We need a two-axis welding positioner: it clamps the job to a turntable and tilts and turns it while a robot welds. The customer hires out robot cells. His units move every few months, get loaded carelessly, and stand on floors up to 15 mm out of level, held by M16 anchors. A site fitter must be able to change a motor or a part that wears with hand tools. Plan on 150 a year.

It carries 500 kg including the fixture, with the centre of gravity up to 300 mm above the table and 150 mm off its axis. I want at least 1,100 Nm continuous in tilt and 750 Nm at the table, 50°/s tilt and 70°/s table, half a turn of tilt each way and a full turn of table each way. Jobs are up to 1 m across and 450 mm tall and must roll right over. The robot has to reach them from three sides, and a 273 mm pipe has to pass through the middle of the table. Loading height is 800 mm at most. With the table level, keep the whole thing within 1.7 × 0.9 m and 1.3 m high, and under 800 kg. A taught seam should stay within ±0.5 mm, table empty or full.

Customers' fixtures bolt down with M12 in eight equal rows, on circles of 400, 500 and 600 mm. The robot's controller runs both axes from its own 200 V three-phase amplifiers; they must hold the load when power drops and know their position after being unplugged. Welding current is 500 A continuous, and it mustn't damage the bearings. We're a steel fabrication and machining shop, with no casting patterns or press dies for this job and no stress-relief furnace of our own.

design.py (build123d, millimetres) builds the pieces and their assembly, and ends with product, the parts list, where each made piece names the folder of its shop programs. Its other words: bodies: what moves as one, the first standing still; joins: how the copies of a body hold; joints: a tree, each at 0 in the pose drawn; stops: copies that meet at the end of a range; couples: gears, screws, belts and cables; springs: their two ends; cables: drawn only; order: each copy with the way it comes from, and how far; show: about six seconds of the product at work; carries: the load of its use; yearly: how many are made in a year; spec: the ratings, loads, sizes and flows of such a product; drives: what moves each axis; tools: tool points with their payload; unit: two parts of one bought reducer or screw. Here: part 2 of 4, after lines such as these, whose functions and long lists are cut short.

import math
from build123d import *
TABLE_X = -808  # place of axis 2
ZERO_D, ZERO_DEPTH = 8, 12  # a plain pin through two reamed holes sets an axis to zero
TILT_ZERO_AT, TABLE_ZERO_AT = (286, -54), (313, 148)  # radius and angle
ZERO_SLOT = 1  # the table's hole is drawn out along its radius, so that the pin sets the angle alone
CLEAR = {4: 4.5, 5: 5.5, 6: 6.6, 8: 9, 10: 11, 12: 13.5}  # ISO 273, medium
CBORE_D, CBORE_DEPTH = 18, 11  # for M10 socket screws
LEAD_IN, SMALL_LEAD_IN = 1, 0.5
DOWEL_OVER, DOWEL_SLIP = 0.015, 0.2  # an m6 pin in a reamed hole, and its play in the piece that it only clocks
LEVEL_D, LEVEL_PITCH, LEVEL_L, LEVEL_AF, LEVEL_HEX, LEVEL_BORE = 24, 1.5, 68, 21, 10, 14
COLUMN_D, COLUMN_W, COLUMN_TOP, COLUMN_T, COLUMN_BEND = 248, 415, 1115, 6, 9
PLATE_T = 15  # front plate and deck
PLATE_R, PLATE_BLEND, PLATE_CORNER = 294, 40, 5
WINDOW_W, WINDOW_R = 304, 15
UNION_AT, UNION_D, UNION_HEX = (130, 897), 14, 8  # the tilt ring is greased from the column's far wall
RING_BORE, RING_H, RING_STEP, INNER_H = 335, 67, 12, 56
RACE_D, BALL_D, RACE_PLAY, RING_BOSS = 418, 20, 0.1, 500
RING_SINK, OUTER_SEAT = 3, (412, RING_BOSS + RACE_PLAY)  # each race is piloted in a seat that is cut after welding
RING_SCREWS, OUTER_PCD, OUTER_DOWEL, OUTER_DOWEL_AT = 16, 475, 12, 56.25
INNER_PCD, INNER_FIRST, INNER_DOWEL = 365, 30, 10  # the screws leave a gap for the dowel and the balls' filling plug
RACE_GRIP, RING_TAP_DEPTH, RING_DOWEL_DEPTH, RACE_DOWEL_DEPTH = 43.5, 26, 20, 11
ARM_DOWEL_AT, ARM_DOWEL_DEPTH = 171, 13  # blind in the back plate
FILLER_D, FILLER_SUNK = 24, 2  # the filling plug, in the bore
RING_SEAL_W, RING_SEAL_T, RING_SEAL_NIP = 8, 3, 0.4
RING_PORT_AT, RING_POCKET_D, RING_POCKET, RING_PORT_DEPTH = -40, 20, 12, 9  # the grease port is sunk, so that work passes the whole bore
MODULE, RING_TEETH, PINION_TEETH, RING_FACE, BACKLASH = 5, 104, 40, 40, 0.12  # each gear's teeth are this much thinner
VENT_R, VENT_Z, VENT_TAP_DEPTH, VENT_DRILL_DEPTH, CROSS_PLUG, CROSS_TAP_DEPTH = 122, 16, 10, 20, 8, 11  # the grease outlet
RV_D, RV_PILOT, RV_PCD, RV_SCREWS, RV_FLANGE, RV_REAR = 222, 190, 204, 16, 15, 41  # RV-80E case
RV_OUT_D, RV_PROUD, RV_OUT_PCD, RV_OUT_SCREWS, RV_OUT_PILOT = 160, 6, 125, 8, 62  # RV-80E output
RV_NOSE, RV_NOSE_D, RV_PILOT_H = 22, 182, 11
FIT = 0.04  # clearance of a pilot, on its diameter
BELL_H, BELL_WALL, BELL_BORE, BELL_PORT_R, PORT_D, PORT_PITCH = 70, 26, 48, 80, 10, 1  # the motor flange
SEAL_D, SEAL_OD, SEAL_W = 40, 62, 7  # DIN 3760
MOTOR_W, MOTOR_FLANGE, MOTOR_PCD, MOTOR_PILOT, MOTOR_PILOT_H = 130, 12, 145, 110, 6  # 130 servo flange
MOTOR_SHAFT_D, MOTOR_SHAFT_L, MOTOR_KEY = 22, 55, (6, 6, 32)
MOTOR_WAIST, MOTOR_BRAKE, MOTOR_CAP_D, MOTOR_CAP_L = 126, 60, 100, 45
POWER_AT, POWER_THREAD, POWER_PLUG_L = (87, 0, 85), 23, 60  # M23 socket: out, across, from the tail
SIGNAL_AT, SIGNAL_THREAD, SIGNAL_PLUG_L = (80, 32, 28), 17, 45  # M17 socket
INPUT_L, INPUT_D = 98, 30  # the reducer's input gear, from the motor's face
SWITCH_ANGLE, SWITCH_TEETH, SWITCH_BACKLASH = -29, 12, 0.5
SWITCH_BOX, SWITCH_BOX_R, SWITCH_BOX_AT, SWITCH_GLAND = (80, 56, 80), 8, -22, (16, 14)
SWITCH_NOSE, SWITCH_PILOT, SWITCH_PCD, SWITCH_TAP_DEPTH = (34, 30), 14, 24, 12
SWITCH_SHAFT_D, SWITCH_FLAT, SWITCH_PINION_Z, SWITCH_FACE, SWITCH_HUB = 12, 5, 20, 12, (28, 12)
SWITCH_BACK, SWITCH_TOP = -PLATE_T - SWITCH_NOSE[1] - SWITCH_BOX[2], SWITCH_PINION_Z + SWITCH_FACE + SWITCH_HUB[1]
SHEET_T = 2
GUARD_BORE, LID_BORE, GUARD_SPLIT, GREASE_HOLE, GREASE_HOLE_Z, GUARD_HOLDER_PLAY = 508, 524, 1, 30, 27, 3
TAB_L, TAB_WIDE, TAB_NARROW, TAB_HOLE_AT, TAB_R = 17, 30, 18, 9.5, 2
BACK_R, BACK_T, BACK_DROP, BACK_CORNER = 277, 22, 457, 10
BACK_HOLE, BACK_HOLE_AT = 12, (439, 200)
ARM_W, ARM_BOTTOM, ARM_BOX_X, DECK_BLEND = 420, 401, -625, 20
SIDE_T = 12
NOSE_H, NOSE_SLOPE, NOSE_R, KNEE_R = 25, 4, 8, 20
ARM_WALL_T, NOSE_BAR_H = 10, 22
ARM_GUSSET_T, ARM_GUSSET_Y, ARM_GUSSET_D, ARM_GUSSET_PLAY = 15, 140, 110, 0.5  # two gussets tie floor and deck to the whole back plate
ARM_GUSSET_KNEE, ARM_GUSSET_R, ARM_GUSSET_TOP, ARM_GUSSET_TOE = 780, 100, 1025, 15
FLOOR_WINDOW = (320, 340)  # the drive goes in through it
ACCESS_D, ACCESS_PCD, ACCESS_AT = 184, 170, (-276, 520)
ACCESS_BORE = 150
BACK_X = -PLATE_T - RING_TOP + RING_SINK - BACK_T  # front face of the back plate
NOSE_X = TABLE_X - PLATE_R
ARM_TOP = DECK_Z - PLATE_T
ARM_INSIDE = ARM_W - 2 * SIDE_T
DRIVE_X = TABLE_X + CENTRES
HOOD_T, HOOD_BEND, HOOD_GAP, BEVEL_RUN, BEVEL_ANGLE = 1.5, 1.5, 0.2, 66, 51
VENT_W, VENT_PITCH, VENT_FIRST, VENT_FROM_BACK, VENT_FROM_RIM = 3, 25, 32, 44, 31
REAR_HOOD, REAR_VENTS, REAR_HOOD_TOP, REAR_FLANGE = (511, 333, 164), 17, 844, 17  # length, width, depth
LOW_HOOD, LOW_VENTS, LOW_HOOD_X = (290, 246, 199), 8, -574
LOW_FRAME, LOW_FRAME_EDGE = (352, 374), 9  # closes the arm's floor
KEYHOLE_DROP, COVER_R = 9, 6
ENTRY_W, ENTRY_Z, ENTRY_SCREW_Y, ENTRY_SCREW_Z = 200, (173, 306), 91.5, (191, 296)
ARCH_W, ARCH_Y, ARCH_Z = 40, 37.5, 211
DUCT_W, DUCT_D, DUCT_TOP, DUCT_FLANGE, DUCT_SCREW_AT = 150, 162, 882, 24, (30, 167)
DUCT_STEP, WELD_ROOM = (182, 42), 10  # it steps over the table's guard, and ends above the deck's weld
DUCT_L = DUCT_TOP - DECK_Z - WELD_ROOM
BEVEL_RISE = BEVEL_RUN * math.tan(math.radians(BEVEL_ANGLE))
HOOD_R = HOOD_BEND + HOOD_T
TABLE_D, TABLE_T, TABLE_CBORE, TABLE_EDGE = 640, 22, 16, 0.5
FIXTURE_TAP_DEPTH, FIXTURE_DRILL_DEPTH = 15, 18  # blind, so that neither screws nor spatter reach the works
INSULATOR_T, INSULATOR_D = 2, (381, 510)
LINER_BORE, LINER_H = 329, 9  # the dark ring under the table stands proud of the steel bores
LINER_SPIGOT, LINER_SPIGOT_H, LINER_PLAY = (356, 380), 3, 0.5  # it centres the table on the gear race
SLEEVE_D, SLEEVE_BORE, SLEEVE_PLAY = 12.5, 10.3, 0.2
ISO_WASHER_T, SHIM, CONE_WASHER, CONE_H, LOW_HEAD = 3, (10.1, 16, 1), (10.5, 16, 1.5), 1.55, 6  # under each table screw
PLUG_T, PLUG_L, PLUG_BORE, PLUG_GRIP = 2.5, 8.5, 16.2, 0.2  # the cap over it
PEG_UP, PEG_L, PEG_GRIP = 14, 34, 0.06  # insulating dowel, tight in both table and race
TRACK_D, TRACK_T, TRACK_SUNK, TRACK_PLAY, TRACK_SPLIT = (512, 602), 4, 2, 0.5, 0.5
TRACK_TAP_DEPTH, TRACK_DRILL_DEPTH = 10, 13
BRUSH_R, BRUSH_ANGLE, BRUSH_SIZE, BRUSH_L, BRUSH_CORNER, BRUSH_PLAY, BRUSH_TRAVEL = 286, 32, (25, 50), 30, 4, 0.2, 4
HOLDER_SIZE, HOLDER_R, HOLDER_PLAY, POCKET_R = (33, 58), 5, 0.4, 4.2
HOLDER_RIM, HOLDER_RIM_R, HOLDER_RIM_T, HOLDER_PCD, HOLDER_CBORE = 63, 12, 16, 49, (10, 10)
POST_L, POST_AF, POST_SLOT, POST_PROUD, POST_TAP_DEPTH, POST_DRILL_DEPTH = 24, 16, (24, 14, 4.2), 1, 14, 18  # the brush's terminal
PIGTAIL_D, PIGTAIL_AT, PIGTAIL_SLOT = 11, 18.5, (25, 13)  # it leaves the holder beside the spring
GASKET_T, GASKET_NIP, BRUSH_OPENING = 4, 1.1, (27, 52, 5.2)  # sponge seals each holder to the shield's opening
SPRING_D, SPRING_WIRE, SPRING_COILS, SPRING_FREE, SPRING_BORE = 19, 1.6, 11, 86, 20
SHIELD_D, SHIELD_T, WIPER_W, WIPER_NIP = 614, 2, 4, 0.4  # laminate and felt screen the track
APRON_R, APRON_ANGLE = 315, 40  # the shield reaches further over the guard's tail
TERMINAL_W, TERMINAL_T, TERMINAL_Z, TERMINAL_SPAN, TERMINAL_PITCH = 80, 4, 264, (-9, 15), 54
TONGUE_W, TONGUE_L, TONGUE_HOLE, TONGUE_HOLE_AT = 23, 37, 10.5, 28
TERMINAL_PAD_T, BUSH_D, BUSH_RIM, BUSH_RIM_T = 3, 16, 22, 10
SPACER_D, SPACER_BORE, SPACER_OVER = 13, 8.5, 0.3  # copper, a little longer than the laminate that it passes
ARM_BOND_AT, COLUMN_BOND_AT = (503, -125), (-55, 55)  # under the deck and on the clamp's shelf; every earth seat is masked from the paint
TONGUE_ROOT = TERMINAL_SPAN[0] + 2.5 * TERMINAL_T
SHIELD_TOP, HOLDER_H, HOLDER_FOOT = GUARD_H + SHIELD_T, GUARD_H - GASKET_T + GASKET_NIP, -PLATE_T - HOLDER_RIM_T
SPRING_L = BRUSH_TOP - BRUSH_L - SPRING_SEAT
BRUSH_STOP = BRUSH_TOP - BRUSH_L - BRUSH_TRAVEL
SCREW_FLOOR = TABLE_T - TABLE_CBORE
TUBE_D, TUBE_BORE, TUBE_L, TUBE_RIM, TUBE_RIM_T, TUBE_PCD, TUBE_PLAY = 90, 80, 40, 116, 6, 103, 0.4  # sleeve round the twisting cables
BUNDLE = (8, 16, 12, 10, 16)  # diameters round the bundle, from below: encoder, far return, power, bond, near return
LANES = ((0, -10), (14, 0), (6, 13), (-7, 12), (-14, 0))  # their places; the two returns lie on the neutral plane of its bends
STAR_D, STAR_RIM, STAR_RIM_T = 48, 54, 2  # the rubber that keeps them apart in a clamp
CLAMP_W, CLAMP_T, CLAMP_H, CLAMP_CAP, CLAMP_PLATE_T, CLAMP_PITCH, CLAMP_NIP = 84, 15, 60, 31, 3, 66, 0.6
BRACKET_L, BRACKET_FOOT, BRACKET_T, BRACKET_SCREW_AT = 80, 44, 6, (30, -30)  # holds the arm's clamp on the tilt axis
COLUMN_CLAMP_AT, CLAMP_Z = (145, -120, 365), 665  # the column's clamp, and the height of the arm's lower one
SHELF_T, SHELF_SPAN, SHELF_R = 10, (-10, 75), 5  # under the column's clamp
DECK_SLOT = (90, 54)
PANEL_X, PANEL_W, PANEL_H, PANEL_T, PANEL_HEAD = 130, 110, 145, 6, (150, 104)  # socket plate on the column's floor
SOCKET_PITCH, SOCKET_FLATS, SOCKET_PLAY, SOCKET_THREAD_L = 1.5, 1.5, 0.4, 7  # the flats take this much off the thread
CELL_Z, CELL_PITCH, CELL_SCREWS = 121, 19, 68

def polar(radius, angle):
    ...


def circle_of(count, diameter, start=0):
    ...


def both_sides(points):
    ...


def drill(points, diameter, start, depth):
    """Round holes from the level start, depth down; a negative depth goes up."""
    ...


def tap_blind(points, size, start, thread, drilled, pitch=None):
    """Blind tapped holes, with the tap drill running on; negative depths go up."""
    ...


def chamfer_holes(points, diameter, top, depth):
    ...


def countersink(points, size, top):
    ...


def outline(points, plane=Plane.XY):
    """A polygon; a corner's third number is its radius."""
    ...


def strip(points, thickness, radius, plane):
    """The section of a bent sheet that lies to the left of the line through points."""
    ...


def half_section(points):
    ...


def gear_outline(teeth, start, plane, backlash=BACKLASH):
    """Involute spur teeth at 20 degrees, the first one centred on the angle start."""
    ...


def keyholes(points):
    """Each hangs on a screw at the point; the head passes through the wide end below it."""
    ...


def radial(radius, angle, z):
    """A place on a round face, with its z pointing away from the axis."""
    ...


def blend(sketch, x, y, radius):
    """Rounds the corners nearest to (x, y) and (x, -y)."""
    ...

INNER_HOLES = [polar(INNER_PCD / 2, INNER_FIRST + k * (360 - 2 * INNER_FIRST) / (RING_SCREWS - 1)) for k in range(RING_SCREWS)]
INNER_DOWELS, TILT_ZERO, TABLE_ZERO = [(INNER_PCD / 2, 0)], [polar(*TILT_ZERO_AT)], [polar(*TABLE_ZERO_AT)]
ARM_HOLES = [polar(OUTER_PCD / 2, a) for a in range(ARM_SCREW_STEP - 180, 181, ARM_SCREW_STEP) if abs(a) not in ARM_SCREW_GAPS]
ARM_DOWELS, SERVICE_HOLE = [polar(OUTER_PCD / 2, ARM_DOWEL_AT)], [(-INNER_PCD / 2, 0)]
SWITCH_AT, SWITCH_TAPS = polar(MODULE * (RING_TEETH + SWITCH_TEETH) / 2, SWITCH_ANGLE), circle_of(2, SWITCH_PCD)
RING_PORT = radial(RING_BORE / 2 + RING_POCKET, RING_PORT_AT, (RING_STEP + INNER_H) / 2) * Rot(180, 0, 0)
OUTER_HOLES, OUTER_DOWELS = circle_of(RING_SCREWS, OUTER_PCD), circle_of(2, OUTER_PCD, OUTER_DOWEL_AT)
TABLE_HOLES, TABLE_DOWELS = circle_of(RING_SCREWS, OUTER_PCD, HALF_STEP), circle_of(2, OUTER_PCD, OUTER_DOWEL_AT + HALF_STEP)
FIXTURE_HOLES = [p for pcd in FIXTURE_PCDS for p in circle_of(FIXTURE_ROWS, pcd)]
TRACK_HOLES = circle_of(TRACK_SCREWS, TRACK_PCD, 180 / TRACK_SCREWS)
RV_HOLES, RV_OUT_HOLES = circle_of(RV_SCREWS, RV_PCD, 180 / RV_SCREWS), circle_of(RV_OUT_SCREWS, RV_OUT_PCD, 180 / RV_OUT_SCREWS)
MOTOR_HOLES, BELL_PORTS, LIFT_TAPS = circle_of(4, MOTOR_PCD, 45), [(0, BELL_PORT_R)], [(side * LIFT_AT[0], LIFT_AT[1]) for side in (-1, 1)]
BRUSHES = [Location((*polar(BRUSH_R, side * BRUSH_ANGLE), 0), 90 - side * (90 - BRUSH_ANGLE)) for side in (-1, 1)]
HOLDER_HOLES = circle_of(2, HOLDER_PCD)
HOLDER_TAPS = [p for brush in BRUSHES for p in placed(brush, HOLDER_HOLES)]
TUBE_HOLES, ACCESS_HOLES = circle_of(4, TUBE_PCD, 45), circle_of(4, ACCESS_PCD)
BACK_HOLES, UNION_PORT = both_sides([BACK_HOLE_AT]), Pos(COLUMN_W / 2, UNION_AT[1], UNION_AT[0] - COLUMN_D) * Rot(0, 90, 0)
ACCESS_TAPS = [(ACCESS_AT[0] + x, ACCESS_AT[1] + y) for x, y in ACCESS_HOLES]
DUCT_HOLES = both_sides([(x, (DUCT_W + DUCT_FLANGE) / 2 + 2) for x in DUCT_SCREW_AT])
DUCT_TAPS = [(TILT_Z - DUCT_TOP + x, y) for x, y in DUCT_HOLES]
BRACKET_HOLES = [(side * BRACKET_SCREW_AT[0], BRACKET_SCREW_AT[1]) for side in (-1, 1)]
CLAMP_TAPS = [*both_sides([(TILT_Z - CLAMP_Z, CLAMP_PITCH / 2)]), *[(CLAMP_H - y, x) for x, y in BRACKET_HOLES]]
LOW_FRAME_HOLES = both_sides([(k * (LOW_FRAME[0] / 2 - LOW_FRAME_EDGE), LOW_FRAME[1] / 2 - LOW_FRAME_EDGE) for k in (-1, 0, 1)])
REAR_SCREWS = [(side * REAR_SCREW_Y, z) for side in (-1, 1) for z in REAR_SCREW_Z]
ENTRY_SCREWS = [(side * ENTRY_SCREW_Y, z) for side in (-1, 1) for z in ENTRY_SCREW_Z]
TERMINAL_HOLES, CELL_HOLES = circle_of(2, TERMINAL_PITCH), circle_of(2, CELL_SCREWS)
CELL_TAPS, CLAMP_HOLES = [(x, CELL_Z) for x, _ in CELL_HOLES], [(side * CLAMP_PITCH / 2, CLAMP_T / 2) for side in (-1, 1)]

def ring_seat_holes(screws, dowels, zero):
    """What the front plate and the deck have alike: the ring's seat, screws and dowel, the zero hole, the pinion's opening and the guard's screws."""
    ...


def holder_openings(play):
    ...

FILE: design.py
# ================================================================ arm
def make_back_plate():
    """Its rear is z = 0, and is faced after welding; the tilt axis is the origin, and x points down.

    The arm's screws go in from the front, where a torque wrench reaches them for life: three of them through the access covers.
    The inner race's screws are checked through the capped hole, which the arm brings over each in turn.
    """
    with BuildPart() as plate:
        with BuildSketch() as shape:
            Rectangle(BACK_DROP, 2 * BACK_R, align=(Align.MIN, Align.CENTER))
            blend(shape, BACK_DROP, BACK_R, BACK_CORNER)
            Circle(BACK_R)
        extrude(amount=BACK_T)
        inner, outer = (d / 2 for d in OUTER_SEAT)
        revolve(half_section([(inner, 0), (outer + SMALL_LEAD_IN, 0), (outer, SMALL_LEAD_IN), (outer, RING_SINK), (inner, RING_SINK)]), Axis.Z,
                mode=Mode.SUBTRACT)
        drill(ARM_HOLES, CLEAR[10], BACK_T, BACK_T)
        drill(ARM_DOWELS, OUTER_DOWEL, RING_SINK, -ARM_DOWEL_DEPTH)
        drill(SERVICE_HOLE, CBORE_D, BACK_T, BACK_T)
        chamfer_holes(SERVICE_HOLE, CBORE_D, BACK_T, SMALL_LEAD_IN)
        drill(TILT_ZERO, ZERO_D, BACK_T, BACK_T)
        drill(BACK_HOLES, BACK_HOLE, BACK_T, BACK_T)
        drill([(0, 0)], TUBE_D + TUBE_PLAY, BACK_T, BACK_T)
        drill(TUBE_HOLES + DUCT_TAPS, 5, BACK_T, BACK_T)
        drill(CLAMP_TAPS, 6, BACK_T, BACK_T)
    return plate.part


def make_deck():
    """Its top is z = 0 and the table's axis is the origin."""
    root, crossing = BACK_X - TABLE_X, math.sqrt(PLATE_R**2 - (ARM_W / 2) ** 2)
    with BuildPart() as deck:
        with BuildSketch() as shape:
            with Locations(((root - PLATE_R - 1) / 2, 0)):
                Rectangle(root + PLATE_R + 1, ARM_W)
            Circle(PLATE_R)
            blend(shape, -PLATE_R, ARM_W / 2, PLATE_CORNER)
            for way in (-1, 1):
                blend(shape, way * crossing, ARM_W / 2, DECK_BLEND)
            Circle(RING_BORE / 2, mode=Mode.SUBTRACT)
            with Locations((root - CLAMP_H, 0)):
                SlotOverall(*DECK_SLOT, rotation=90, mode=Mode.SUBTRACT)
            with Locations(*both_sides([(root, ARM_GUSSET_Y)])):
                Rectangle(2 * ARM_GUSSET_D, ARM_GUSSET_T + ARM_GUSSET_PLAY, mode=Mode.SUBTRACT)
        extrude(amount=-PLATE_T)
        ring_seat_holes(INNER_HOLES, INNER_DOWELS, TABLE_ZERO)
        extrude(holder_openings(HOLDER_PLAY), amount=-PLATE_T, mode=Mode.SUBTRACT)
        drill(HOLDER_TAPS, 5, 0, PLATE_T)
        drill([ARM_BOND_AT], 8, 0, PLATE_T)
    return deck.part


def make_arm_side():
    """x as in the machine; y is the height above the floor."""
    knee = ARM_TOP - NOSE_H - (ARM_BOX_X - NOSE_X) * math.tan(math.radians(NOSE_SLOPE))
    corners = [(BACK_X, ARM_TOP), (NOSE_X, ARM_TOP), (NOSE_X, ARM_TOP - NOSE_H, NOSE_R), (ARM_BOX_X, knee, KNEE_R), (ARM_BOX_X, ARM_BOTTOM),
               (BACK_X, ARM_BOTTOM)]
    with BuildPart() as side:
        extrude(outline(corners), amount=SIDE_T)
        drill([ACCESS_AT], ACCESS_BORE, SIDE_T, SIDE_T)
        drill(ACCESS_TAPS, 5, SIDE_T, SIDE_T)
    return side.part


def make_arm_gusset():
    """Stands on the arm's floor and passes through a slot in the deck. x as in the machine; y is the height above the floor."""
    foot, edge = ARM_BOTTOM + ARM_WALL_T, BACK_X - ARM_GUSSET_D
    corners = [(BACK_X, foot), (BACK_X, ARM_GUSSET_TOP), (BACK_X - ARM_GUSSET_TOE, ARM_GUSSET_TOP), (edge, ARM_GUSSET_KNEE, ARM_GUSSET_R), (edge, foot)]
    with BuildPart() as gusset:
        extrude(outline(corners), amount=ARM_GUSSET_T)
    return gusset.part


def make_arm_bar(height):
    with BuildPart() as bar:
        with BuildSketch():
            Rectangle(ARM_INSIDE, height, align=(Align.CENTER, Align.MAX))
        extrude(amount=ARM_WALL_T)
    return bar.part


def make_arm_wall():
    return make_arm_bar(ARM_TOP - ARM_BOTTOM - ARM_WALL_T)


def make_nose_bar():
    return make_arm_bar(NOSE_BAR_H)


def make_arm_floor():
    """The origin is on the drive's axis."""
    with BuildPart() as floor:
        with BuildSketch():
            with Locations(((ARM_BOX_X + BACK_X) / 2 - DRIVE_X, 0)):
                Rectangle(BACK_X - ARM_BOX_X, ARM_INSIDE)
            RectangleRounded(*FLOOR_WINDOW, WINDOW_R, mode=Mode.SUBTRACT)
        extrude(amount=ARM_WALL_T)
        drill(LOW_FRAME_HOLES, 5, ARM_WALL_T, ARM_WALL_T)
    return floor.part


# ================================================================ covers
def make_access_cover():
    with BuildPart() as cover:
        with BuildSketch():
            Circle(ACCESS_D / 2)
        extrude(amount=SHEET_T)
        drill(ACCESS_HOLES, CLEAR[5], SHEET_T, SHEET_T)
    return cover.part


def hood_cheek(size):
    length, _, depth = size
    return [(0, HOOD_R), (length - BEVEL_RUN + HOOD_R / math.tan(math.radians(BEVEL_ANGLE)), HOOD_R), (length, BEVEL_RISE, HOOD_R), (length, depth),
            (0, depth)]


def vent_slots(depth, vents):
    """The length of the slots in a cheek, and their centres."""
    length = depth - VENT_FROM_RIM - VENT_FROM_BACK
    return length, [(VENT_FIRST + k * VENT_PITCH, VENT_FROM_BACK + length / 2) for k in range(vents)]


def make_hood(size, vents):
    """A vented box with one bevelled edge, folded from one blank. Its back is z = 0, its square end x = 0."""
    length, width, depth = size
    knee, setback = length - BEVEL_RUN, HOOD_R * math.tan(math.radians(BEVEL_ANGLE / 2))
    bevel_x, bevel_z = polar(setback, BEVEL_ANGLE)
    bevelled_end = [(length, BEVEL_RISE), (length, depth)]
    slot, centres = vent_slots(depth, vents)
    with BuildPart() as hood:
        extrude(strip([(0, depth), (0, 0), (knee, 0), *bevelled_end], HOOD_T, HOOD_BEND, Plane.XZ), amount=width / 2 - HOOD_R, both=True)
        for wall in ([(0, depth), (0, HOOD_R)], [(knee + bevel_x, bevel_z), *bevelled_end]):
            extrude(strip(wall, HOOD_T, HOOD_BEND, Plane.XZ), amount=width / 2 - HOOD_T - HOOD_GAP, both=True)
        folds = [(-width / 2, depth), (-width / 2, 0), (width / 2, 0), (width / 2, depth)]
        extrude(strip(folds, HOOD_T, HOOD_BEND, Plane.YZ.offset(HOOD_R)), amount=knee - setback - HOOD_R)
        for offset in (-width / 2, width / 2 - HOOD_T):
            extrude(outline(hood_cheek(size), Plane.XZ.offset(offset)), amount=HOOD_T)
        with BuildSketch(Plane.XZ):
            with Locations(*centres):
                SlotOverall(slot, VENT_W, rotation=90)
        extrude(amount=width, both=True, mode=Mode.SUBTRACT)
    return hood.part


def make_rear_hood():
    return make_hood(REAR_HOOD, REAR_VENTS)


def make_lower_hood():
    return make_hood(LOW_HOOD, LOW_VENTS)


def make_rear_frame():
    """x runs across; y is the height above the floor."""
    length, width, _ = REAR_HOOD
    with BuildPart() as frame:
        with BuildSketch():
            with Locations((0, REAR_HOOD_TOP - length / 2)):
                RectangleRounded(width + 2 * REAR_FLANGE, length + 2 * REAR_FLANGE, COVER_R)
                RectangleRounded(width - 2 * HOOD_R, length - 2 * HOOD_R, COVER_R, mode=Mode.SUBTRACT)
            keyholes(REAR_SCREWS)
        extrude(amount=SHEET_T)
    return frame.part


def make_lower_frame():
    """The origin is on the drive's axis."""
    length, width, _ = LOW_HOOD
    with BuildPart() as frame:
        with BuildSketch():
            RectangleRounded(*LOW_FRAME, COVER_R)
            with Locations((LOW_HOOD_X + length / 2 - DRIVE_X, 0)):
                RectangleRounded(length - 2 * HOOD_R, width - 2 * HOOD_R, COVER_R, mode=Mode.SUBTRACT)
        extrude(amount=SHEET_T)
        drill(LOW_FRAME_HOLES, CLEAR[5], SHEET_T, SHEET_T)
    return frame.part


def make_entry_plate():
    """Drops over the controller's cables, which enter by its two arches. y is the height above the floor."""
    low, high = ENTRY_Z
    with BuildPart() as plate:
        with BuildSketch() as shape:
            with Locations((0, (low + high) / 2)):
                RectangleRounded(ENTRY_W, high - low, COVER_R)
            with Locations((-ARCH_Y, low), (ARCH_Y, low)):
                SlotCenterToCenter(2 * (ARCH_Z - low), ARCH_W, rotation=90, mode=Mode.SUBTRACT)
            fillet([v for v in shape.vertices().group_by(Axis.Y)[0] if abs(v.X) < ARCH_Y + ARCH_W], TAB_R)
            keyholes(ENTRY_SCREWS)
        extrude(amount=SHEET_T)
        drill([(x, TERMINAL_Z) for x, _ in TERMINAL_HOLES], BUSH_D + SLEEVE_PLAY, SHEET_T, SHEET_T)
    return plate.part


def make_cable_duct():
    """A hat section with a flap at its upper end, x = 0. Its front is z = 0."""
    half, rim, depth = DUCT_W / 2, DUCT_W / 2 + DUCT_FLANGE, DUCT_D - HOOD_T
    with BuildPart() as duct:
        hat = [(-rim, depth), (-half, depth), (-half, 0), (half, 0), (half, depth), (rim, depth)]
        extrude(strip(hat, HOOD_T, HOOD_BEND, Plane.YZ.offset(HOOD_R)), amount=DUCT_L - HOOD_R)
        extrude(strip([(0, depth), (0, 0), (2 * HOOD_R, 0)], HOOD_T, HOOD_BEND, Plane.XZ), amount=half - HOOD_R, both=True)
        with Locations((DUCT_STEP[0], 0, 0)):
            Box(DUCT_L, DUCT_W, DUCT_STEP[1], align=(Align.MIN, Align.CENTER, Align.MIN), mode=Mode.SUBTRACT)
        drill(DUCT_HOLES, CLEAR[5], DUCT_D, HOOD_T)
    return duct.part

# ================================================================ table and welding return
def make_table():
    with BuildPart() as table:
        with BuildSketch():
            Circle(TABLE_D / 2)
            Circle(RING_BORE / 2, mode=Mode.SUBTRACT)
        extrude(amount=TABLE_T)
        chamfer(table.edges().group_by(Axis.Z)[-1], TABLE_EDGE)
        with BuildSketch():  # the contact track lies in this groove
            Circle((TRACK_D[1] + TRACK_PLAY) / 2)
            Circle((TRACK_D[0] - TRACK_PLAY) / 2, mode=Mode.SUBTRACT)
        extrude(amount=TRACK_SUNK, mode=Mode.SUBTRACT)
        inner, outer, depth = *(d / 2 for d in LINER_SPIGOT), LINER_SPIGOT_H + LINER_PLAY
        revolve(half_section([(inner, 0), (outer + SMALL_LEAD_IN, 0), (outer, SMALL_LEAD_IN), (outer, depth), (inner, depth)]), Axis.Z, mode=Mode.SUBTRACT)
        with BuildSketch():
            with PolarLocations(TABLE_ZERO_AT[0], 1, TABLE_ZERO_AT[1]):
                SlotCenterToCenter(ZERO_SLOT, ZERO_D)
        extrude(amount=ZERO_DEPTH, mode=Mode.SUBTRACT)
        tap_blind(FIXTURE_HOLES, 12, TABLE_T, FIXTURE_TAP_DEPTH, FIXTURE_DRILL_DEPTH)
        drill(TABLE_HOLES, SLEEVE_D, TABLE_T, TABLE_T)
        drill(TABLE_HOLES, CBORE_D, TABLE_T, TABLE_CBORE)
        chamfer_holes(TABLE_HOLES, CBORE_D, TABLE_T, SMALL_LEAD_IN)
        drill(TABLE_DOWELS, OUTER_DOWEL, TABLE_T, TABLE_T)
        tap_blind(TRACK_HOLES, 4, TRACK_SUNK, -TRACK_TAP_DEPTH, -TRACK_DRILL_DEPTH)
    return table.part


def make_insulating_ring():
    with BuildPart() as ring:
        with BuildSketch():
            Circle(INSULATOR_D[1] / 2)
            Circle(INSULATOR_D[0] / 2, mode=Mode.SUBTRACT)
        extrude(amount=INSULATOR_T)
        drill(TABLE_HOLES + TABLE_DOWELS, SLEEVE_D, INSULATOR_T, INSULATOR_T)
    return ring.part


def bush_section(rim, rim_t, shank, length, bore):
    """A flanged bush: the flange stands on z = 0, the shank points down."""
    return [(bore / 2, -length), (shank / 2, -length, 0.3), (shank / 2, 0), (rim / 2, 0), (rim / 2, rim_t), (bore / 2, rim_t)]


def make_turned(section):
    with BuildPart() as turned:
        revolve(half_section(section), Axis.Z)
    return turned.part


SLEEVE_R, SLEEVE_L, ISO_WASHER_D = (SLEEVE_D - SLEEVE_PLAY) / 2, SCREW_FLOOR + INSULATOR_T - 0.3, CBORE_D - SLEEVE_PLAY
SLEEVE_SECTION = [(SLEEVE_BORE / 2, 0), (SLEEVE_R, 0, 0.3), (SLEEVE_R, SLEEVE_L), (SLEEVE_BORE / 2, SLEEVE_L)]
BUSH_BORE, SPACER_L = SPACER_D + 0.5, TERMINAL_PAD_T + SHEET_T + BUSH_RIM_T + SPACER_OVER
BUSH_SECTION = bush_section(BUSH_RIM, BUSH_RIM_T, BUSH_D, SHEET_T - 0.2, BUSH_BORE)
SPACER_SECTION = [(SPACER_BORE / 2, 0), (SPACER_D / 2, 0, 0.3), (SPACER_D / 2, SPACER_L), (SPACER_BORE / 2, SPACER_L)]
PEG_R = (OUTER_DOWEL + PEG_GRIP) / 2
PEG_SECTION = [(0, 0), (PEG_R, 0, LEAD_IN), (PEG_R, PEG_L), (0, PEG_L)]
LINER_RIM, LINER_LAND = RACE_D - RACE_PLAY, LINER_H - INSULATOR_T - 0.1
LINER_WALLS = (LINER_SPIGOT[0] + 2 * LINER_PLAY, LINER_SPIGOT[1] - RACE_PLAY)


def make_bore_liner():
    """Covers the table's underside from its bore to the insulating ring, which laps over it.

    Its rim is piloted in the gear race and its spigot in the table's groove, where it is bonded.
    """
    (inner, outer), top = (d / 2 for d in LINER_WALLS), LINER_H + LINER_SPIGOT_H
    return make_turned([(LINER_BORE / 2, 0), (LINER_RIM / 2, 0), (LINER_RIM / 2, LINER_LAND), (outer, LINER_LAND), (outer, top), (inner, top),
                        (inner, LINER_H), (LINER_BORE / 2, LINER_H)])


def make_screw_sleeve():
    """Stands on the gear race, and carries no load."""
    return make_turned(SLEEVE_SECTION)


def make_insulating_washer():
    """Cut from sheet, so that the screw presses it across its plies."""
    return make_ring(SLEEVE_BORE, ISO_WASHER_D, ISO_WASHER_T)


def make_terminal_bush():
    return make_turned(BUSH_SECTION)


def make_terminal_spacer():
    """Carries the welding current from the lug to the terminal; the screw clamps metal only."""
    return make_turned(SPACER_SECTION)


def make_insulating_dowel():
    """Driven in from above once the table is bolted down and its two holes are reamed on into the race."""
    return make_turned(PEG_SECTION)


def make_contact_track():
    """Half of the ring. The brushes run dry on its top, outside the screws, and over its ends, whose edges are filed round."""
    with BuildPart() as track:
        with BuildSketch():
            Circle(TRACK_D[1] / 2)
            Circle(TRACK_D[0] / 2, mode=Mode.SUBTRACT)
        extrude(amount=TRACK_T)
        drill(TRACK_HOLES, CLEAR[4], TRACK_T, TRACK_T)
        countersink(TRACK_HOLES, 4, TRACK_T)
        split(bisect_by=Plane.ZX.offset(TRACK_SPLIT / 2))
    return track.part


def shield_outline():
    with BuildSketch() as shape:
        with BuildLine():
            leave = APRON_ANGLE + math.degrees(math.acos(SHIELD_D / 2 / APRON_R))
            CenterArc((0, 0), APRON_R, -APRON_ANGLE, 2 * APRON_ANGLE)
            CenterArc((0, 0), SHIELD_D / 2, leave, 360 - 2 * leave)
            for side in (-1, 1):
                Line(polar(APRON_R, side * APRON_ANGLE), polar(SHIELD_D / 2, side * leave))
        make_face()
    return shape.sketch


def brush_openings():
    with BuildSketch() as openings:
        with Locations(*BRUSHES):
            RectangleRounded(*BRUSH_OPENING)
    return openings.sketch


def make_track_shield():
    """Bonded to the guard's lid, under the whole track, so that brush dust lies on an insulator; it carries the wipers. Only the brushes pass it."""
    with BuildPart() as shield:
        extrude(shield_outline(), amount=SHIELD_T)
        drill([(0, 0)], GUARD_BORE, SHIELD_T, SHIELD_T)
        extrude(brush_openings(), amount=SHIELD_T, mode=Mode.SUBTRACT)
        split(bisect_by=Plane.ZX)  # the halves meet over the gap in the lid, so that no dust falls through
    return shield.part


POST_R, POST_FLATS_L = (SPRING_BORE - BRUSH_PLAY) / 2, POST_SLOT[1] + POST_PROUD
POST_SECTION = [(0, 0), (POST_R, 0, SMALL_LEAD_IN), (POST_R, POST_L), (0, POST_L)]
POCKET = tuple(side + BRUSH_PLAY for side in BRUSH_SIZE)


def make_brush_terminal():
    """The lugs of pigtail and cable are screwed to z = 0, palm on palm, while the flats hold it in the holder. The spring stands on its top."""
    with BuildPart() as post:
        revolve(half_section(POST_SECTION), Axis.Z)
        with Locations(*[(side * (POST_AF / 2 + POST_R), 0) for side in (-1, 1)]):
            Box(2 * POST_R, 2 * POST_R, POST_FLATS_L, align=(Align.CENTER, Align.CENTER, Align.MIN), mode=Mode.SUBTRACT)
        tap_blind([(0, 0)], 8, 0, -POST_TAP_DEPTH, -POST_DRILL_DEPTH)
    return post.part


def make_brush_holder():
    """Screwed up under the deck, whose top is z = 0, so that a worn brush is changed with the table in place.

    The pigtail runs free in the slot beside the spring, and its lug passes there.
    """
    with BuildPart() as holder:
        with BuildSketch(Plane.XY.offset(HOLDER_FOOT)):
            RectangleRounded(HOLDER_RIM, HOLDER_SIZE[1], HOLDER_RIM_R)
        extrude(amount=HOLDER_RIM_T)
        with BuildSketch(Plane.XY.offset(-PLATE_T)):
            RectangleRounded(*HOLDER_SIZE, HOLDER_R)
        extrude(amount=PLATE_T + HOLDER_H)
        chamfer(holder.edges().group_by(Axis.Z)[-1], SMALL_LEAD_IN)
        with BuildSketch(Plane.XY.offset(BRUSH_STOP)):
            RectangleRounded(*POCKET, POCKET_R)
        extrude(amount=HOLDER_H - BRUSH_STOP, mode=Mode.SUBTRACT)
        drill([(0, 0)], SPRING_BORE, BRUSH_STOP, BRUSH_STOP - HOLDER_FOOT - POST_SLOT[1])
        with BuildSketch(Plane.XY.offset(HOLDER_FOOT)):
            RectangleRounded(POST_SLOT[0], POST_AF + BRUSH_PLAY, POST_SLOT[2])
        extrude(amount=POST_SLOT[1], mode=Mode.SUBTRACT)
        with BuildSketch(Plane.XY.offset(HOLDER_FOOT)):
            with Locations((0, PIGTAIL_AT)):
                SlotOverall(*PIGTAIL_SLOT)
        extrude(amount=BRUSH_STOP - HOLDER_FOOT, mode=Mode.SUBTRACT)
        drill(HOLDER_HOLES, CLEAR[5], -PLATE_T, HOLDER_RIM_T)
        drill(HOLDER_HOLES, HOLDER_CBORE[0], HOLDER_FOOT, -HOLDER_CBORE[1])
    return holder.part


def make_brush_spring():
    with BuildPart() as spring:
        with BuildSketch():
            Circle(SPRING_D / 2)
            Circle(SPRING_D / 2 - SPRING_WIRE, mode=Mode.SUBTRACT)
        extrude(amount=SPRING_L)
    return spring.part


def terminal_outline():
    low, high = TERMINAL_SPAN
    return outline([(-TERMINAL_W / 2, low, TAB_R), (TERMINAL_W / 2, low, TAB_R), (TERMINAL_W / 2, high, TAB_R), (-TERMINAL_W / 2, high, TAB_R)])


def make_return_terminal():
    """A copper bar with a tongue bent out of its lower edge, for the welding source's return lead."""
    low, _ = TERMINAL_SPAN
    with BuildPart() as terminal:
        extrude(terminal_outline(), amount=TERMINAL_T)
        with Locations((0, TONGUE_ROOT, 0)):
            Box(TONGUE_W + 2 * TERMINAL_T, TONGUE_ROOT - low, TERMINAL_T, align=(Align.CENTER, Align.MAX, Align.MIN), mode=Mode.SUBTRACT)
        extrude(strip([(low, TONGUE_L), (low, 0), (TONGUE_ROOT, 0)], TERMINAL_T, TERMINAL_T, Plane.YZ), amount=TONGUE_W / 2, both=True)
        with BuildSketch(Plane.XZ.offset(-low)):
            with Locations((0, TONGUE_HOLE_AT)):
                Circle(TONGUE_HOLE / 2)
        extrude(amount=-TERMINAL_T, mode=Mode.SUBTRACT)
        drill(TERMINAL_HOLES, CLEAR[8], TERMINAL_T, TERMINAL_T)
    return terminal.part


def make_terminal_pad():
    with BuildPart() as pad:
        extrude(terminal_outline(), amount=TERMINAL_PAD_T)
        drill(TERMINAL_HOLES, BUSH_BORE, TERMINAL_PAD_T, TERMINAL_PAD_T)
    return pad.part


# ================================================================ cable way
TUBE_SECTION = [(TUBE_BORE / 2, -TUBE_L, 2 * LEAD_IN), (TUBE_D / 2, -TUBE_L, LEAD_IN), (TUBE_D / 2, 0), (TUBE_RIM / 2, 0), (TUBE_RIM / 2, TUBE_RIM_T),
                (TUBE_BORE / 2, TUBE_RIM_T, 2 * LEAD_IN)]
BRACKET_SHELF = Pos(0, 0, BRACKET_L - CLAMP_T) * Rot(90, 0, 0)


def make_cable_sleeve():
    """Keeps the twisting cables off the steel, in the back plate and in the column's rear wall."""
    with BuildPart() as sleeve:
        revolve(half_section(TUBE_SECTION), Axis.Z)
        drill(TUBE_HOLES, CLEAR[5], TUBE_RIM_T, TUBE_RIM_T)
    return sleeve.part


def make_clamp_bracket():
    """Its foot lies on the wall, z = 0; the clamp stands on the end of its shelf, y = 0."""
    with BuildPart() as bracket:
        section = strip([(-BRACKET_FOOT, 0), (0, 0), (0, BRACKET_L)], BRACKET_T, BRACKET_T, Plane.YZ)
        extrude(section, amount=CLAMP_W / 2, both=True)
        drill(BRACKET_HOLES, CLEAR[6], BRACKET_T, BRACKET_T)
        with Locations(BRACKET_SHELF):
            drill(CLAMP_HOLES, 6, 0, -BRACKET_T)
    return bracket.part


def make_clamp_shelf():
    """Welded to the column's near wall. The clamp and the bond's lug lie on z = 0; x runs across, y to the rear."""
    wall, (front, rear) = COLUMN_T - COLUMN_W / 2 - COLUMN_CLAMP_AT[1], SHELF_SPAN
    with BuildPart() as shelf:
        extrude(outline([(wall, front), (CLAMP_W / 2, front, SHELF_R), (CLAMP_W / 2, rear, SHELF_R), (wall, rear)]), amount=SHELF_T)
        drill(CLAMP_HOLES, 6, SHELF_T, SHELF_T)
        drill([COLUMN_BOND_AT], 8, SHELF_T, SHELF_T)
    return shelf.part


def make_clamp_half(low, high):
    """The cables run along z through y = 0; the screws run along y."""
    with BuildPart() as half:
        with BuildSketch():
            with Locations((0, (low + high) / 2)):
                Rectangle(CLAMP_W, high - low)
            Circle(STAR_D / 2, mode=Mode.SUBTRACT)
        extrude(amount=CLAMP_T)
        with BuildSketch(Plane.XZ):
            with Locations(*CLAMP_HOLES):
                Circle(CLEAR[6] / 2)
        extrude(amount=CLAMP_H, both=True, mode=Mode.SUBTRACT)
    return half.part


def make_clamp_block():
    return make_clamp_half(-CLAMP_H, 0)


def make_clamp_cap():
    return make_clamp_half(0, CLAMP_CAP)


def make_clamp_plate():
    """Spreads the screws' load over the cap."""
    with BuildPart() as plate:
        with BuildSketch():
            RectangleRounded(CLAMP_W, CLAMP_T, TAB_R, align=(Align.CENTER, Align.MIN))
        extrude(amount=CLAMP_PLATE_T)
        drill(CLAMP_HOLES, CLEAR[6], CLAMP_PLATE_T, CLAMP_PLATE_T)
    return plate.part


# ================================================================ bought units
# Rings, reducers, servos, plugs, seals and cells have their catalogue outlines
RACE_Z = (RING_STEP + INNER_H) / 2


def make_inner_race():
    """The fixed race of the slewing ring; its row of balls is one bead"""
    edge, groove = (RACE_D - RACE_PLAY) / 2, (RACE_D - RING_SEAL_W) / 2
    with BuildPart() as race:
        revolve(half_section([(RING_BORE / 2, 0, SMALL_LEAD_IN), (edge, 0, SMALL_LEAD_IN), (edge, RING_STEP - RING_SEAL_T),
                              (groove, RING_STEP - RING_SEAL_T), (groove, RING_STEP), (edge, RING_STEP),
                              (edge, INNER_H), (RING_BORE / 2, INNER_H, SMALL_LEAD_IN)]), Axis.Z)
        with Locations((0, 0, RACE_Z)):
            Torus(RACE_D / 2, (BALL_D - RACE_PLAY) / 2)
        drill(INNER_HOLES, CLEAR[10], INNER_H, INNER_H)
        drill(INNER_HOLES, CBORE_D, INNER_H, INNER_H - RACE_GRIP)
        drill(INNER_DOWELS, INNER_DOWEL + DOWEL_SLIP, 0, -RING_DOWEL_DEPTH)
        with Locations(radial(RING_BORE / 2 + FILLER_SUNK, 0, RACE_Z)):
            drill([(0, 0)], FILLER_D, 0, 2 * FILLER_SUNK)
        with Locations(RING_PORT):
            drill([(0, 0)], RING_POCKET_D, 0, -RING_POCKET - 1)
            drill([(0, 0)], PORT_D, 0, RING_PORT_DEPTH)
            drill([(0, 0)], 4, 0, (RACE_D - RING_BORE + BALL_D) / 2 - RING_POCKET + 1)
    return race.part


def make_toothed_race(taps, dowels, dowel_d):
    """The turning race of the slewing ring, which is ordered with the holes that its axis needs."""
    edge, groove = RACE_D / 2, (RACE_D + RING_SEAL_W) / 2
    with BuildPart() as race:
        extrude(gear_outline(RING_TEETH, 180 / RING_TEETH, Plane.XY.offset(RING_STEP)), amount=RING_FACE)
        revolve(half_section([(0, RING_STEP), (RING_BOSS / 2, RING_STEP), (RING_BOSS / 2, RING_H, SMALL_LEAD_IN), (0, RING_H)]), Axis.Z)
        revolve(half_section([(0, 0), (edge, 0), (edge, INNER_H), (groove, INNER_H), (groove, INNER_H + RING_SEAL_T), (edge, INNER_H + RING_SEAL_T),
                              (edge, RING_H), (0, RING_H)]), Axis.Z, mode=Mode.SUBTRACT)
        chamfer_holes([(0, 0)], RACE_D, RING_H, LEAD_IN)
        with Locations((0, 0, RACE_Z)):
            Torus(RACE_D / 2, BALL_D / 2, mode=Mode.SUBTRACT)
        drill(taps, 10, RING_H, RING_TAP_DEPTH)
        drill(dowels, dowel_d, RING_H, RING_DOWEL_DEPTH)
    return race.part


def make_gear_race():
    return make_toothed_race(OUTER_HOLES, OUTER_DOWELS, OUTER_DOWEL)


def make_tilt_gear_race():
    return make_toothed_race(ARM_HOLES, ARM_DOWELS, OUTER_DOWEL + DOWEL_SLIP)


def make_ring(bore, outside, thickness):
    with BuildPart() as ring:
        with BuildSketch():
            Circle(outside / 2)
            Circle(bore / 2, mode=Mode.SUBTRACT)
        extrude(amount=thickness)
    return ring.part


RV_TAIL, RV_SEALS = -RV_FLANGE - RV_REAR, (RV_PILOT_H / 2, -RV_FLANGE - 10)
RV_FACE_SEAL, RV_RIM_SEAL = (76, 3), (138, 2)  # O-rings inside and outside the output's screws


def make_reducer_case():
    """The pin ring; its flange bears on the adapter with z = 0."""
    pilot, bore, root = (RV_PILOT - FIT) / 2, RV_OUT_D / 2, RV_PILOT / 2 - 2.4
    front, rear = ([(pilot, z + 2), (root, z + 2), (root, z - 2), (pilot, z - 2)] for z in RV_SEALS)
    with BuildPart() as case:
        revolve(half_section([(bore, RV_NOSE), (RV_NOSE_D / 2, RV_NOSE, LEAD_IN), (RV_NOSE_D / 2, RV_PILOT_H), (pilot, RV_PILOT_H, LEAD_IN), *front,
                              (pilot, 0), (RV_D / 2, 0), (RV_D / 2, -RV_FLANGE), (pilot, -RV_FLANGE), *rear, (pilot, RV_TAIL, LEAD_IN),
                              (bore, RV_TAIL), (bore, RV_TAIL + 20), (bore + 5, RV_TAIL + 20), (bore + 5, RV_NOSE - 20), (bore, RV_NOSE - 20)]),
                Axis.Z)
        drill(RV_HOLES, CLEAR[8], 0, RV_FLANGE)
    return case.part


def face_groove(bore, cord, face):
    middle, half, floor = (bore + cord) / 2, 2 * cord / 3, face - 0.8 * cord
    return [(middle - half, face), (middle - half, floor), (middle + half, floor), (middle + half, face)]


def make_reducer_output():
    """The carrier, with the crankshafts, the cycloidal discs and the main bearings, through which the grease passes, undrawn inside it."""
    edge, face = (RV_OUT_D - RACE_PLAY) / 2, RV_NOSE + RV_PROUD
    with BuildPart() as carrier:
        revolve(half_section([(RV_OUT_PILOT / 2, face, LEAD_IN), *face_groove(*RV_FACE_SEAL, face), *face_groove(*RV_RIM_SEAL, face),
                              (edge, face, LEAD_IN),
                              (edge, RV_NOSE - 20.05), (edge + 5, RV_NOSE - 20.05), (edge + 5, RV_TAIL + 20.05), (edge, RV_TAIL + 20.05),
                              (edge, RV_TAIL),
                              (SEAL_D / 2 + 1, RV_TAIL), (SEAL_D / 2 + 1, -RV_FLANGE), (INPUT_D / 2 + 0.5, -RV_FLANGE),
                              (INPUT_D / 2 + 0.5, face - 14), (RV_OUT_PILOT / 2, face - 14)]), Axis.Z)
        drill(RV_OUT_HOLES, 10, face, 20)
    return carrier.part


def make_input_gear():
    """Keyed on the motor's shaft and drawn onto its end by a screw with thread locker; z = 0 is the motor's face."""
    start, hub_end, shank = MOTOR_PILOT_H + 0.5, MOTOR_SHAFT_L + 8, INPUT_D / 2 - 3
    with BuildPart() as gear:
        revolve(half_section([(MOTOR_SHAFT_D / 2, start, LEAD_IN / 2), (SEAL_D / 2, start), (SEAL_D / 2, hub_end, 2 * LEAD_IN), (shank, hub_end),
                              (shank, INPUT_L - 16), (INPUT_D / 2, INPUT_L - 16),
                              (INPUT_D / 2, INPUT_L, LEAD_IN), (CLEAR[6] / 2, INPUT_L), (CLEAR[6] / 2, MOTOR_SHAFT_L),
                              (MOTOR_SHAFT_D / 2, MOTOR_SHAFT_L)]), Axis.Z)
        Box(MOTOR_SHAFT_D / 2 + 2.8, MOTOR_KEY[0], MOTOR_SHAFT_L, align=(Align.MIN, Align.CENTER, Align.MIN), mode=Mode.SUBTRACT)
    return gear.part


def socket_place(length, at):
    return Pos(at[0], at[1], at[2] - length)


def make_servo(length):
    """Stator, brake and encoder, with two angled sockets; the flange's face is z = 0 and the shaft points up."""
    tail, root = MOTOR_CAP_L - length, MOTOR_PILOT / 2 - 1.6
    with BuildPart() as servo:
        with BuildSketch():
            RectangleRounded(MOTOR_W, MOTOR_W, 14)
        extrude(amount=-MOTOR_FLANGE)
        for start, end, width in ((-MOTOR_FLANGE, tail + MOTOR_BRAKE, MOTOR_WAIST), (tail + MOTOR_BRAKE, tail, MOTOR_WAIST - 4)):
            with BuildSketch(Plane.XY.offset(start)):
                RegularPolygon(width / 2, 8, major_radius=False, rotation=22.5)
            extrude(amount=end - start)
        revolve(half_section([(0, tail), (MOTOR_CAP_D / 2, tail), (MOTOR_CAP_D / 2, -length, 4), (0, -length)]), Axis.Z)
        pilot = (MOTOR_PILOT - FIT) / 2
        revolve(half_section([(0, 0), (pilot, 0), (pilot, 1.7), (root, 1.7), (root, 4.3), (pilot, 4.3), (pilot, MOTOR_PILOT_H, 0.5),
                              (0, MOTOR_PILOT_H)]), Axis.Z)
        for at, thread in ((POWER_AT, POWER_THREAD), (SIGNAL_AT, SIGNAL_THREAD)):
            with Locations(socket_place(length, at)):
                with Locations((thread / 2 + 2, 0, 0)):
                    Box(65, thread + 4, thread + 4, align=(Align.MAX, Align.CENTER, Align.MAX))
                Cylinder(thread / 2, 10, align=(Align.CENTER, Align.CENTER, Align.MIN))
        revolve(half_section([(0, MOTOR_PILOT_H), (12.55, MOTOR_PILOT_H), (12.55, -29.9), (30.5, -29.9), (30.5, -110.1), (12.55, -110.1),
                              (12.55, -141), (0, -141)]), Axis.Z, mode=Mode.SUBTRACT)
        drill(MOTOR_HOLES, CLEAR[8], 0, MOTOR_FLANGE)
    return servo.part


MOTOR_KEY_AT = Location(Plane(origin=(MOTOR_SHAFT_D / 2 - 3.5, 0, MOTOR_SHAFT_L - 4 - MOTOR_KEY[2] / 2), x_dir=(0, 0, 1), z_dir=(1, 0, 0)))


def make_servo_shaft():
    end = (MOTOR_SHAFT_D - FIT / 2) / 2
    with BuildPart() as shaft:
        revolve(half_section([(0, MOTOR_SHAFT_L), (end, MOTOR_SHAFT_L, LEAD_IN), (end, MOTOR_PILOT_H), (12.5, MOTOR_PILOT_H), (12.5, -30), (30, -30),
                              (30, -110), (12.5, -110), (12.5, -140), (0, -140)]), Axis.Z)
        drill([(0, 0)], 6, MOTOR_SHAFT_L, 16)
        with BuildSketch(Plane(MOTOR_KEY_AT)):
            SlotOverall(MOTOR_KEY[2], MOTOR_KEY[0])
        extrude(amount=MOTOR_KEY[1], mode=Mode.SUBTRACT)
    return shaft.part


SWITCH_SCREW_AT = radial(SWITCH_FLAT, 0, SWITCH_TOP - SWITCH_HUB[1] / 2)


def switch_shaft_section(play):
    r, end = (SWITCH_SHAFT_D - FIT) / 2 + play, -PLATE_T - SWITCH_NOSE[1] - play
    return [(0, end), (r + 3, end), (r + 3, end + 5 + 2 * play), (r, end + 5 + 2 * play), (r, SWITCH_TOP, SMALL_LEAD_IN), (0, SWITCH_TOP)]


def make_limit_switch():
    """Worm, cams and contacts are undrawn inside it. Its nose bears on the rear of the front plate, whose front is z = 0."""
    pilot, nose, shoulder = (SWITCH_PILOT - RACE_PLAY) / 2, SWITCH_NOSE[0] / 2, -PLATE_T - SWITCH_NOSE[1]
    with BuildPart() as switch:
        revolve(half_section([(0, shoulder), (nose, shoulder), (nose, -PLATE_T), (pilot, -PLATE_T), (pilot, 4 - PLATE_T, 0.3), (0, 4 - PLATE_T)]), Axis.Z)
        with BuildSketch(Plane.XY.offset(SWITCH_BACK)):
            with Locations((SWITCH_BOX_AT, 0)):
                RectangleRounded(*SWITCH_BOX[:2], SWITCH_BOX_R)
        extrude(amount=SWITCH_BOX[2])
        with Locations((SWITCH_BOX_AT, 0, SWITCH_BACK)):
            Cylinder(SWITCH_GLAND[0] / 2, SWITCH_GLAND[1], align=(Align.CENTER, Align.CENTER, Align.MAX))
        revolve(half_section(switch_shaft_section(RACE_PLAY / 2)), Axis.Z, mode=Mode.SUBTRACT)
        drill(SWITCH_TAPS, 4, -PLATE_T, SWITCH_TAP_DEPTH)
    return switch.part


def make_switch_shaft():
    with BuildPart() as shaft:
        revolve(half_section(switch_shaft_section(0)), Axis.Z)
        with Locations((SWITCH_FLAT, 0, SWITCH_TOP)):
            Box(SWITCH_SHAFT_D, SWITCH_SHAFT_D, SWITCH_HUB[1], align=(Align.MIN, Align.CENTER, Align.MAX), mode=Mode.SUBTRACT)
    return shaft.part


def make_switch_pinion():
    """Nylon; a set screw holds it on the shaft's flat."""
    with BuildPart() as pinion:
        extrude(gear_outline(SWITCH_TEETH, 0, Plane.XY.offset(SWITCH_PINION_Z), SWITCH_BACKLASH), amount=SWITCH_FACE)
        with Locations((0, 0, SWITCH_TOP)):
            Cylinder(SWITCH_HUB[0] / 2, SWITCH_HUB[1], align=(Align.CENTER, Align.CENTER, Align.MAX))
        drill([(0, 0)], SWITCH_SHAFT_D, SWITCH_TOP, SWITCH_TOP - SWITCH_PINION_Z)
        with Locations(SWITCH_SCREW_AT):
            drill([(0, 0)], 5, 0, -SWITCH_HUB[0] / 2)
    return pinion.part


def make_cable_star():
    """Each bore is slit to the rim and takes its cable from the side; the clamp squeezes the slits shut."""
    bed, rim = (STAR_D + CLAMP_NIP) / 2, STAR_RIM / 2
    with BuildPart() as star:
        revolve(half_section([(0, -STAR_RIM_T), (rim, -STAR_RIM_T), (rim, 0), (bed, 0), (bed, CLAMP_T), (rim, CLAMP_T), (rim, CLAMP_T + STAR_RIM_T),
                              (0, CLAMP_T + STAR_RIM_T)]), Axis.Z)
        for lane, diameter in zip(LANES, BUNDLE):
            drill([lane], diameter, CLAMP_T + STAR_RIM_T, CLAMP_T + 2 * STAR_RIM_T)
    return star.part


def make_plug(thread, length, cable):
    """A keyed circular plug whose coupling nut screws down onto z = 0."""
    nut, body = thread / 2 + 2.5, thread / 2 + 1
    with BuildPart() as plug:
        revolve(half_section([(thread / 2, 0), (nut, 0, 0.5), (nut, 18, 0.5), (body, 18), (body, length - 12), (cable / 2 + 3, length - 12),
                              (cable / 2 + 3, length, 1), (cable / 2, length),
                              (cable / 2, length - 10), (0, length - 10), (0, 10), (thread / 2, 10)]), Axis.Z)
    return plug.part


def make_panel_socket(socket, thread, pins):
    """Its flange lies behind the socket plate, whose face is z = 0, and a nut draws it up."""
    size, _, behind = socket
    with BuildPart() as body:
        revolve(half_section([(0, -PANEL_T - behind), (size / 2 - 3, -PANEL_T - behind, 1), (size / 2 - 3, -PANEL_T - 3), (size / 2 + 3, -PANEL_T - 3),
                              (size / 2 + 3, -PANEL_T), (size / 2, -PANEL_T), (size / 2, SOCKET_THREAD_L, 0.6), (thread / 2, SOCKET_THREAD_L),
                              (thread / 2, 22, 0.6), (thread / 2 - 2, 22), (thread / 2 - 2, 10), (0, 10)]), Axis.Z)
        with Locations(*[(0, side * (size - SOCKET_FLATS / 2), -PANEL_T) for side in (-1, 1)]):
            Box(size, size, PANEL_T + SOCKET_THREAD_L, align=(Align.CENTER, Align.CENTER, Align.MIN), mode=Mode.SUBTRACT)
        with Locations(*[(x, y, 10) for x, y in circle_of(pins, thread / 2)]):
            Cylinder(thread / 24, 8, align=(Align.CENTER, Align.CENTER, Align.MIN))
        with Locations((0, thread / 2 - 2, 10)):  # the key
            Box(2, 2, 10, align=(Align.CENTER, Align.CENTER, Align.MIN))
    return body.part


CELL_D, CELL_L = 14.3, 50.3  # AA size
TRAY_T, CELL_AXIS, CLIP_T, CLIP_W, CLIP_OVER = 2, 9.5, 1, 14, 2.6

def make_cell_holder():
    """A tray with a contact wall at each end, and a clip that reaches past the middle of each cell."""
    with BuildPart() as holder:
        with BuildSketch(Plane.YZ):
            with Locations((-CELL_PITCH / 2, CELL_AXIS), (CELL_PITCH / 2, CELL_AXIS)):
                Circle(CELL_D / 2 + CLIP_T)
                Circle(CELL_D / 2, mode=Mode.SUBTRACT)
            Rectangle(3 * CELL_PITCH, CELL_AXIS + CLIP_OVER, align=(Align.CENTER, Align.MIN), mode=Mode.INTERSECT)
        extrude(amount=CLIP_W / 2, both=True)
        with BuildSketch():
            SlotOverall(CELL_SCREWS + 10, 10)
            Rectangle(CELL_L + 2 * TRAY_T, 2 * CELL_PITCH)
        extrude(amount=TRAY_T)
        with Locations(*[(side * (CELL_L + TRAY_T) / 2, 0) for side in (-1, 1)]):
            Box(TRAY_T, 2 * CELL_PITCH, CELL_AXIS + CELL_D / 3, align=(Align.CENTER, Align.CENTER, Align.MIN))
        drill(CELL_HOLES, CLEAR[4], TRAY_T, TRAY_T)
    return holder.part


def make_cell():
    with BuildPart() as cell:
        revolve(half_section([(0, 0), (CELL_D / 2, 0, 0.4), (CELL_D / 2, CELL_L - 1.2, 0.4), (2.55, CELL_L - 1.2), (2.55, CELL_L), (0, CELL_L)]),
                Axis.Z)
    return cell.part


def make_lug(hole, width, thickness, tube, reach):
    """A tubular cable lug; the palm lies on z = 0 and the cable leaves along +x."""
    barrel = reach / 2
    with BuildPart() as lug:
        with BuildSketch():
            Circle(width / 2)
            Rectangle(width / 2 + 0.1, width, align=(Align.MIN, Align.CENTER))
            Circle(hole / 2, mode=Mode.SUBTRACT)
        extrude(amount=thickness)
        for x, (w, h, r) in ((width / 2, (width, thickness, thickness / 5)), (reach - barrel, (tube, tube, tube / 2 - 0.02))):
            with BuildSketch(Plane.YZ.offset(x)):
                with Locations((0, h / 2)):
                    RectangleRounded(w, h, r)
        loft()
        with BuildSketch(Plane.YZ.offset(reach - barrel)):
            with Locations((0, tube / 2)):
                Circle(tube / 2)
                Circle(0.4 * tube, mode=Mode.SUBTRACT)
        extrude(amount=barrel)
    return lug.part


def make_levelling_screw():
    with BuildPart() as screw:
        revolve(half_section([(0, 0), (LEVEL_D / 2, 0, 1), (LEVEL_D / 2, LEVEL_L - LEVEL_HEX, 0.5), (0, LEVEL_L - LEVEL_HEX)]), Axis.Z)
        with BuildSketch(Plane.XY.offset(LEVEL_L - LEVEL_HEX)):
            RegularPolygon(LEVEL_AF / 2 - 0.15, 6, major_radius=False)
        extrude(amount=LEVEL_HEX)
        drill([(0, 0)], LEVEL_BORE, LEVEL_L, LEVEL_L)
    return screw.part


def make_grease_nipple():
    """DIN 71412 A, M10 x 1."""
    with BuildPart() as nipple:
        revolve(half_section([(0, 2), (1.25, 2), (1.25, -5.5), (5, -5.5, 0.6), (5, 0), (3, 0), (3, 3), (2.45, 4.4), (2.45, 5.8), (3.25, 6.8),
                              (3.25, 7.9), (1.6, 10.5), (0, 10.5)]), Axis.Z)
        with BuildSketch():
            RegularPolygon(5.5, 6, major_radius=False, rotation=30)
        extrude(amount=3)
    return nipple.part


def make_screw_plug():
    """DIN 908, M10 x 1."""
    with BuildPart() as plug:
        revolve(half_section([(0, -8), (5, -8, 0.7), (5, -1.5), (4.2, -1.5), (4.2, 0), (7, 0), (7, 3, 0.5), (0, 3)]), Axis.Z)
        hex_socket(5, 3, 5)
    return plug.part


def make_taper_plug():
    """DIN 906, M8 x 1."""
    with BuildPart() as plug:
        revolve(half_section([(0, -8), (CROSS_PLUG / 2, -8, 0.6), (CROSS_PLUG / 2, 0, 0.6), (0, 0)]), Axis.Z)
        hex_socket(4, 0, 4)
    return plug.part


GREASE_TUBE, FITTING_L, UNION_NOSE = 6, 18, 12


def make_tube_fitting():
    """Push-in, M10 x 1; the tube leaves along +z."""
    with BuildPart() as fitting:
        revolve(half_section([(0, -7), (PORT_D / 2, -7, 0.6), (PORT_D / 2, 0), (5.8, 0), (5.8, FITTING_L, 0.6), (0, FITTING_L)]), Axis.Z)
        with BuildSketch():
            RegularPolygon(6, 6, major_radius=False)
        extrude(amount=FITTING_L - 5)
        drill([(0, 0)], GREASE_TUBE, FITTING_L, FITTING_L - 4)
        drill([(0, 0)], 4, FITTING_L, FITTING_L + 7)
    return fitting.part


def make_grease_union():
    """Screws into the wall from outside, z = 0: a nipple goes into its hexagon, and the tube into its nose."""
    end = -COLUMN_T - UNION_NOSE
    with BuildPart() as union:
        revolve(half_section([(0, end), (5.8, end, 0.6), (5.8, -COLUMN_T), (UNION_D / 2, -COLUMN_T, 0.6), (UNION_D / 2, 0), (0, 0)]), Axis.Z)
        with BuildSketch():
            RegularPolygon(8.5, 6, major_radius=False)
        extrude(amount=UNION_HEX)
        drill([(0, 0)], PORT_D, UNION_HEX, UNION_HEX - 0.5)
        drill([(0, 0)], 4, UNION_HEX, UNION_HEX - end)
        drill([(0, 0)], GREASE_TUBE, end, -UNION_NOSE)
    return union.part


def make_screw_cap():
    """Its top is z = 0; its skirt goes down between the screw's head and the wall of the hole."""
    rim = (CBORE_D + PLUG_GRIP) / 2
    with BuildPart() as cap:
        revolve(half_section([(0, 0), (0, -PLUG_T), (PLUG_BORE / 2, -PLUG_T), (PLUG_BORE / 2, -PLUG_L), (rim, -PLUG_L, SMALL_LEAD_IN), (rim, 0)]), Axis.Z)
    return cap.part
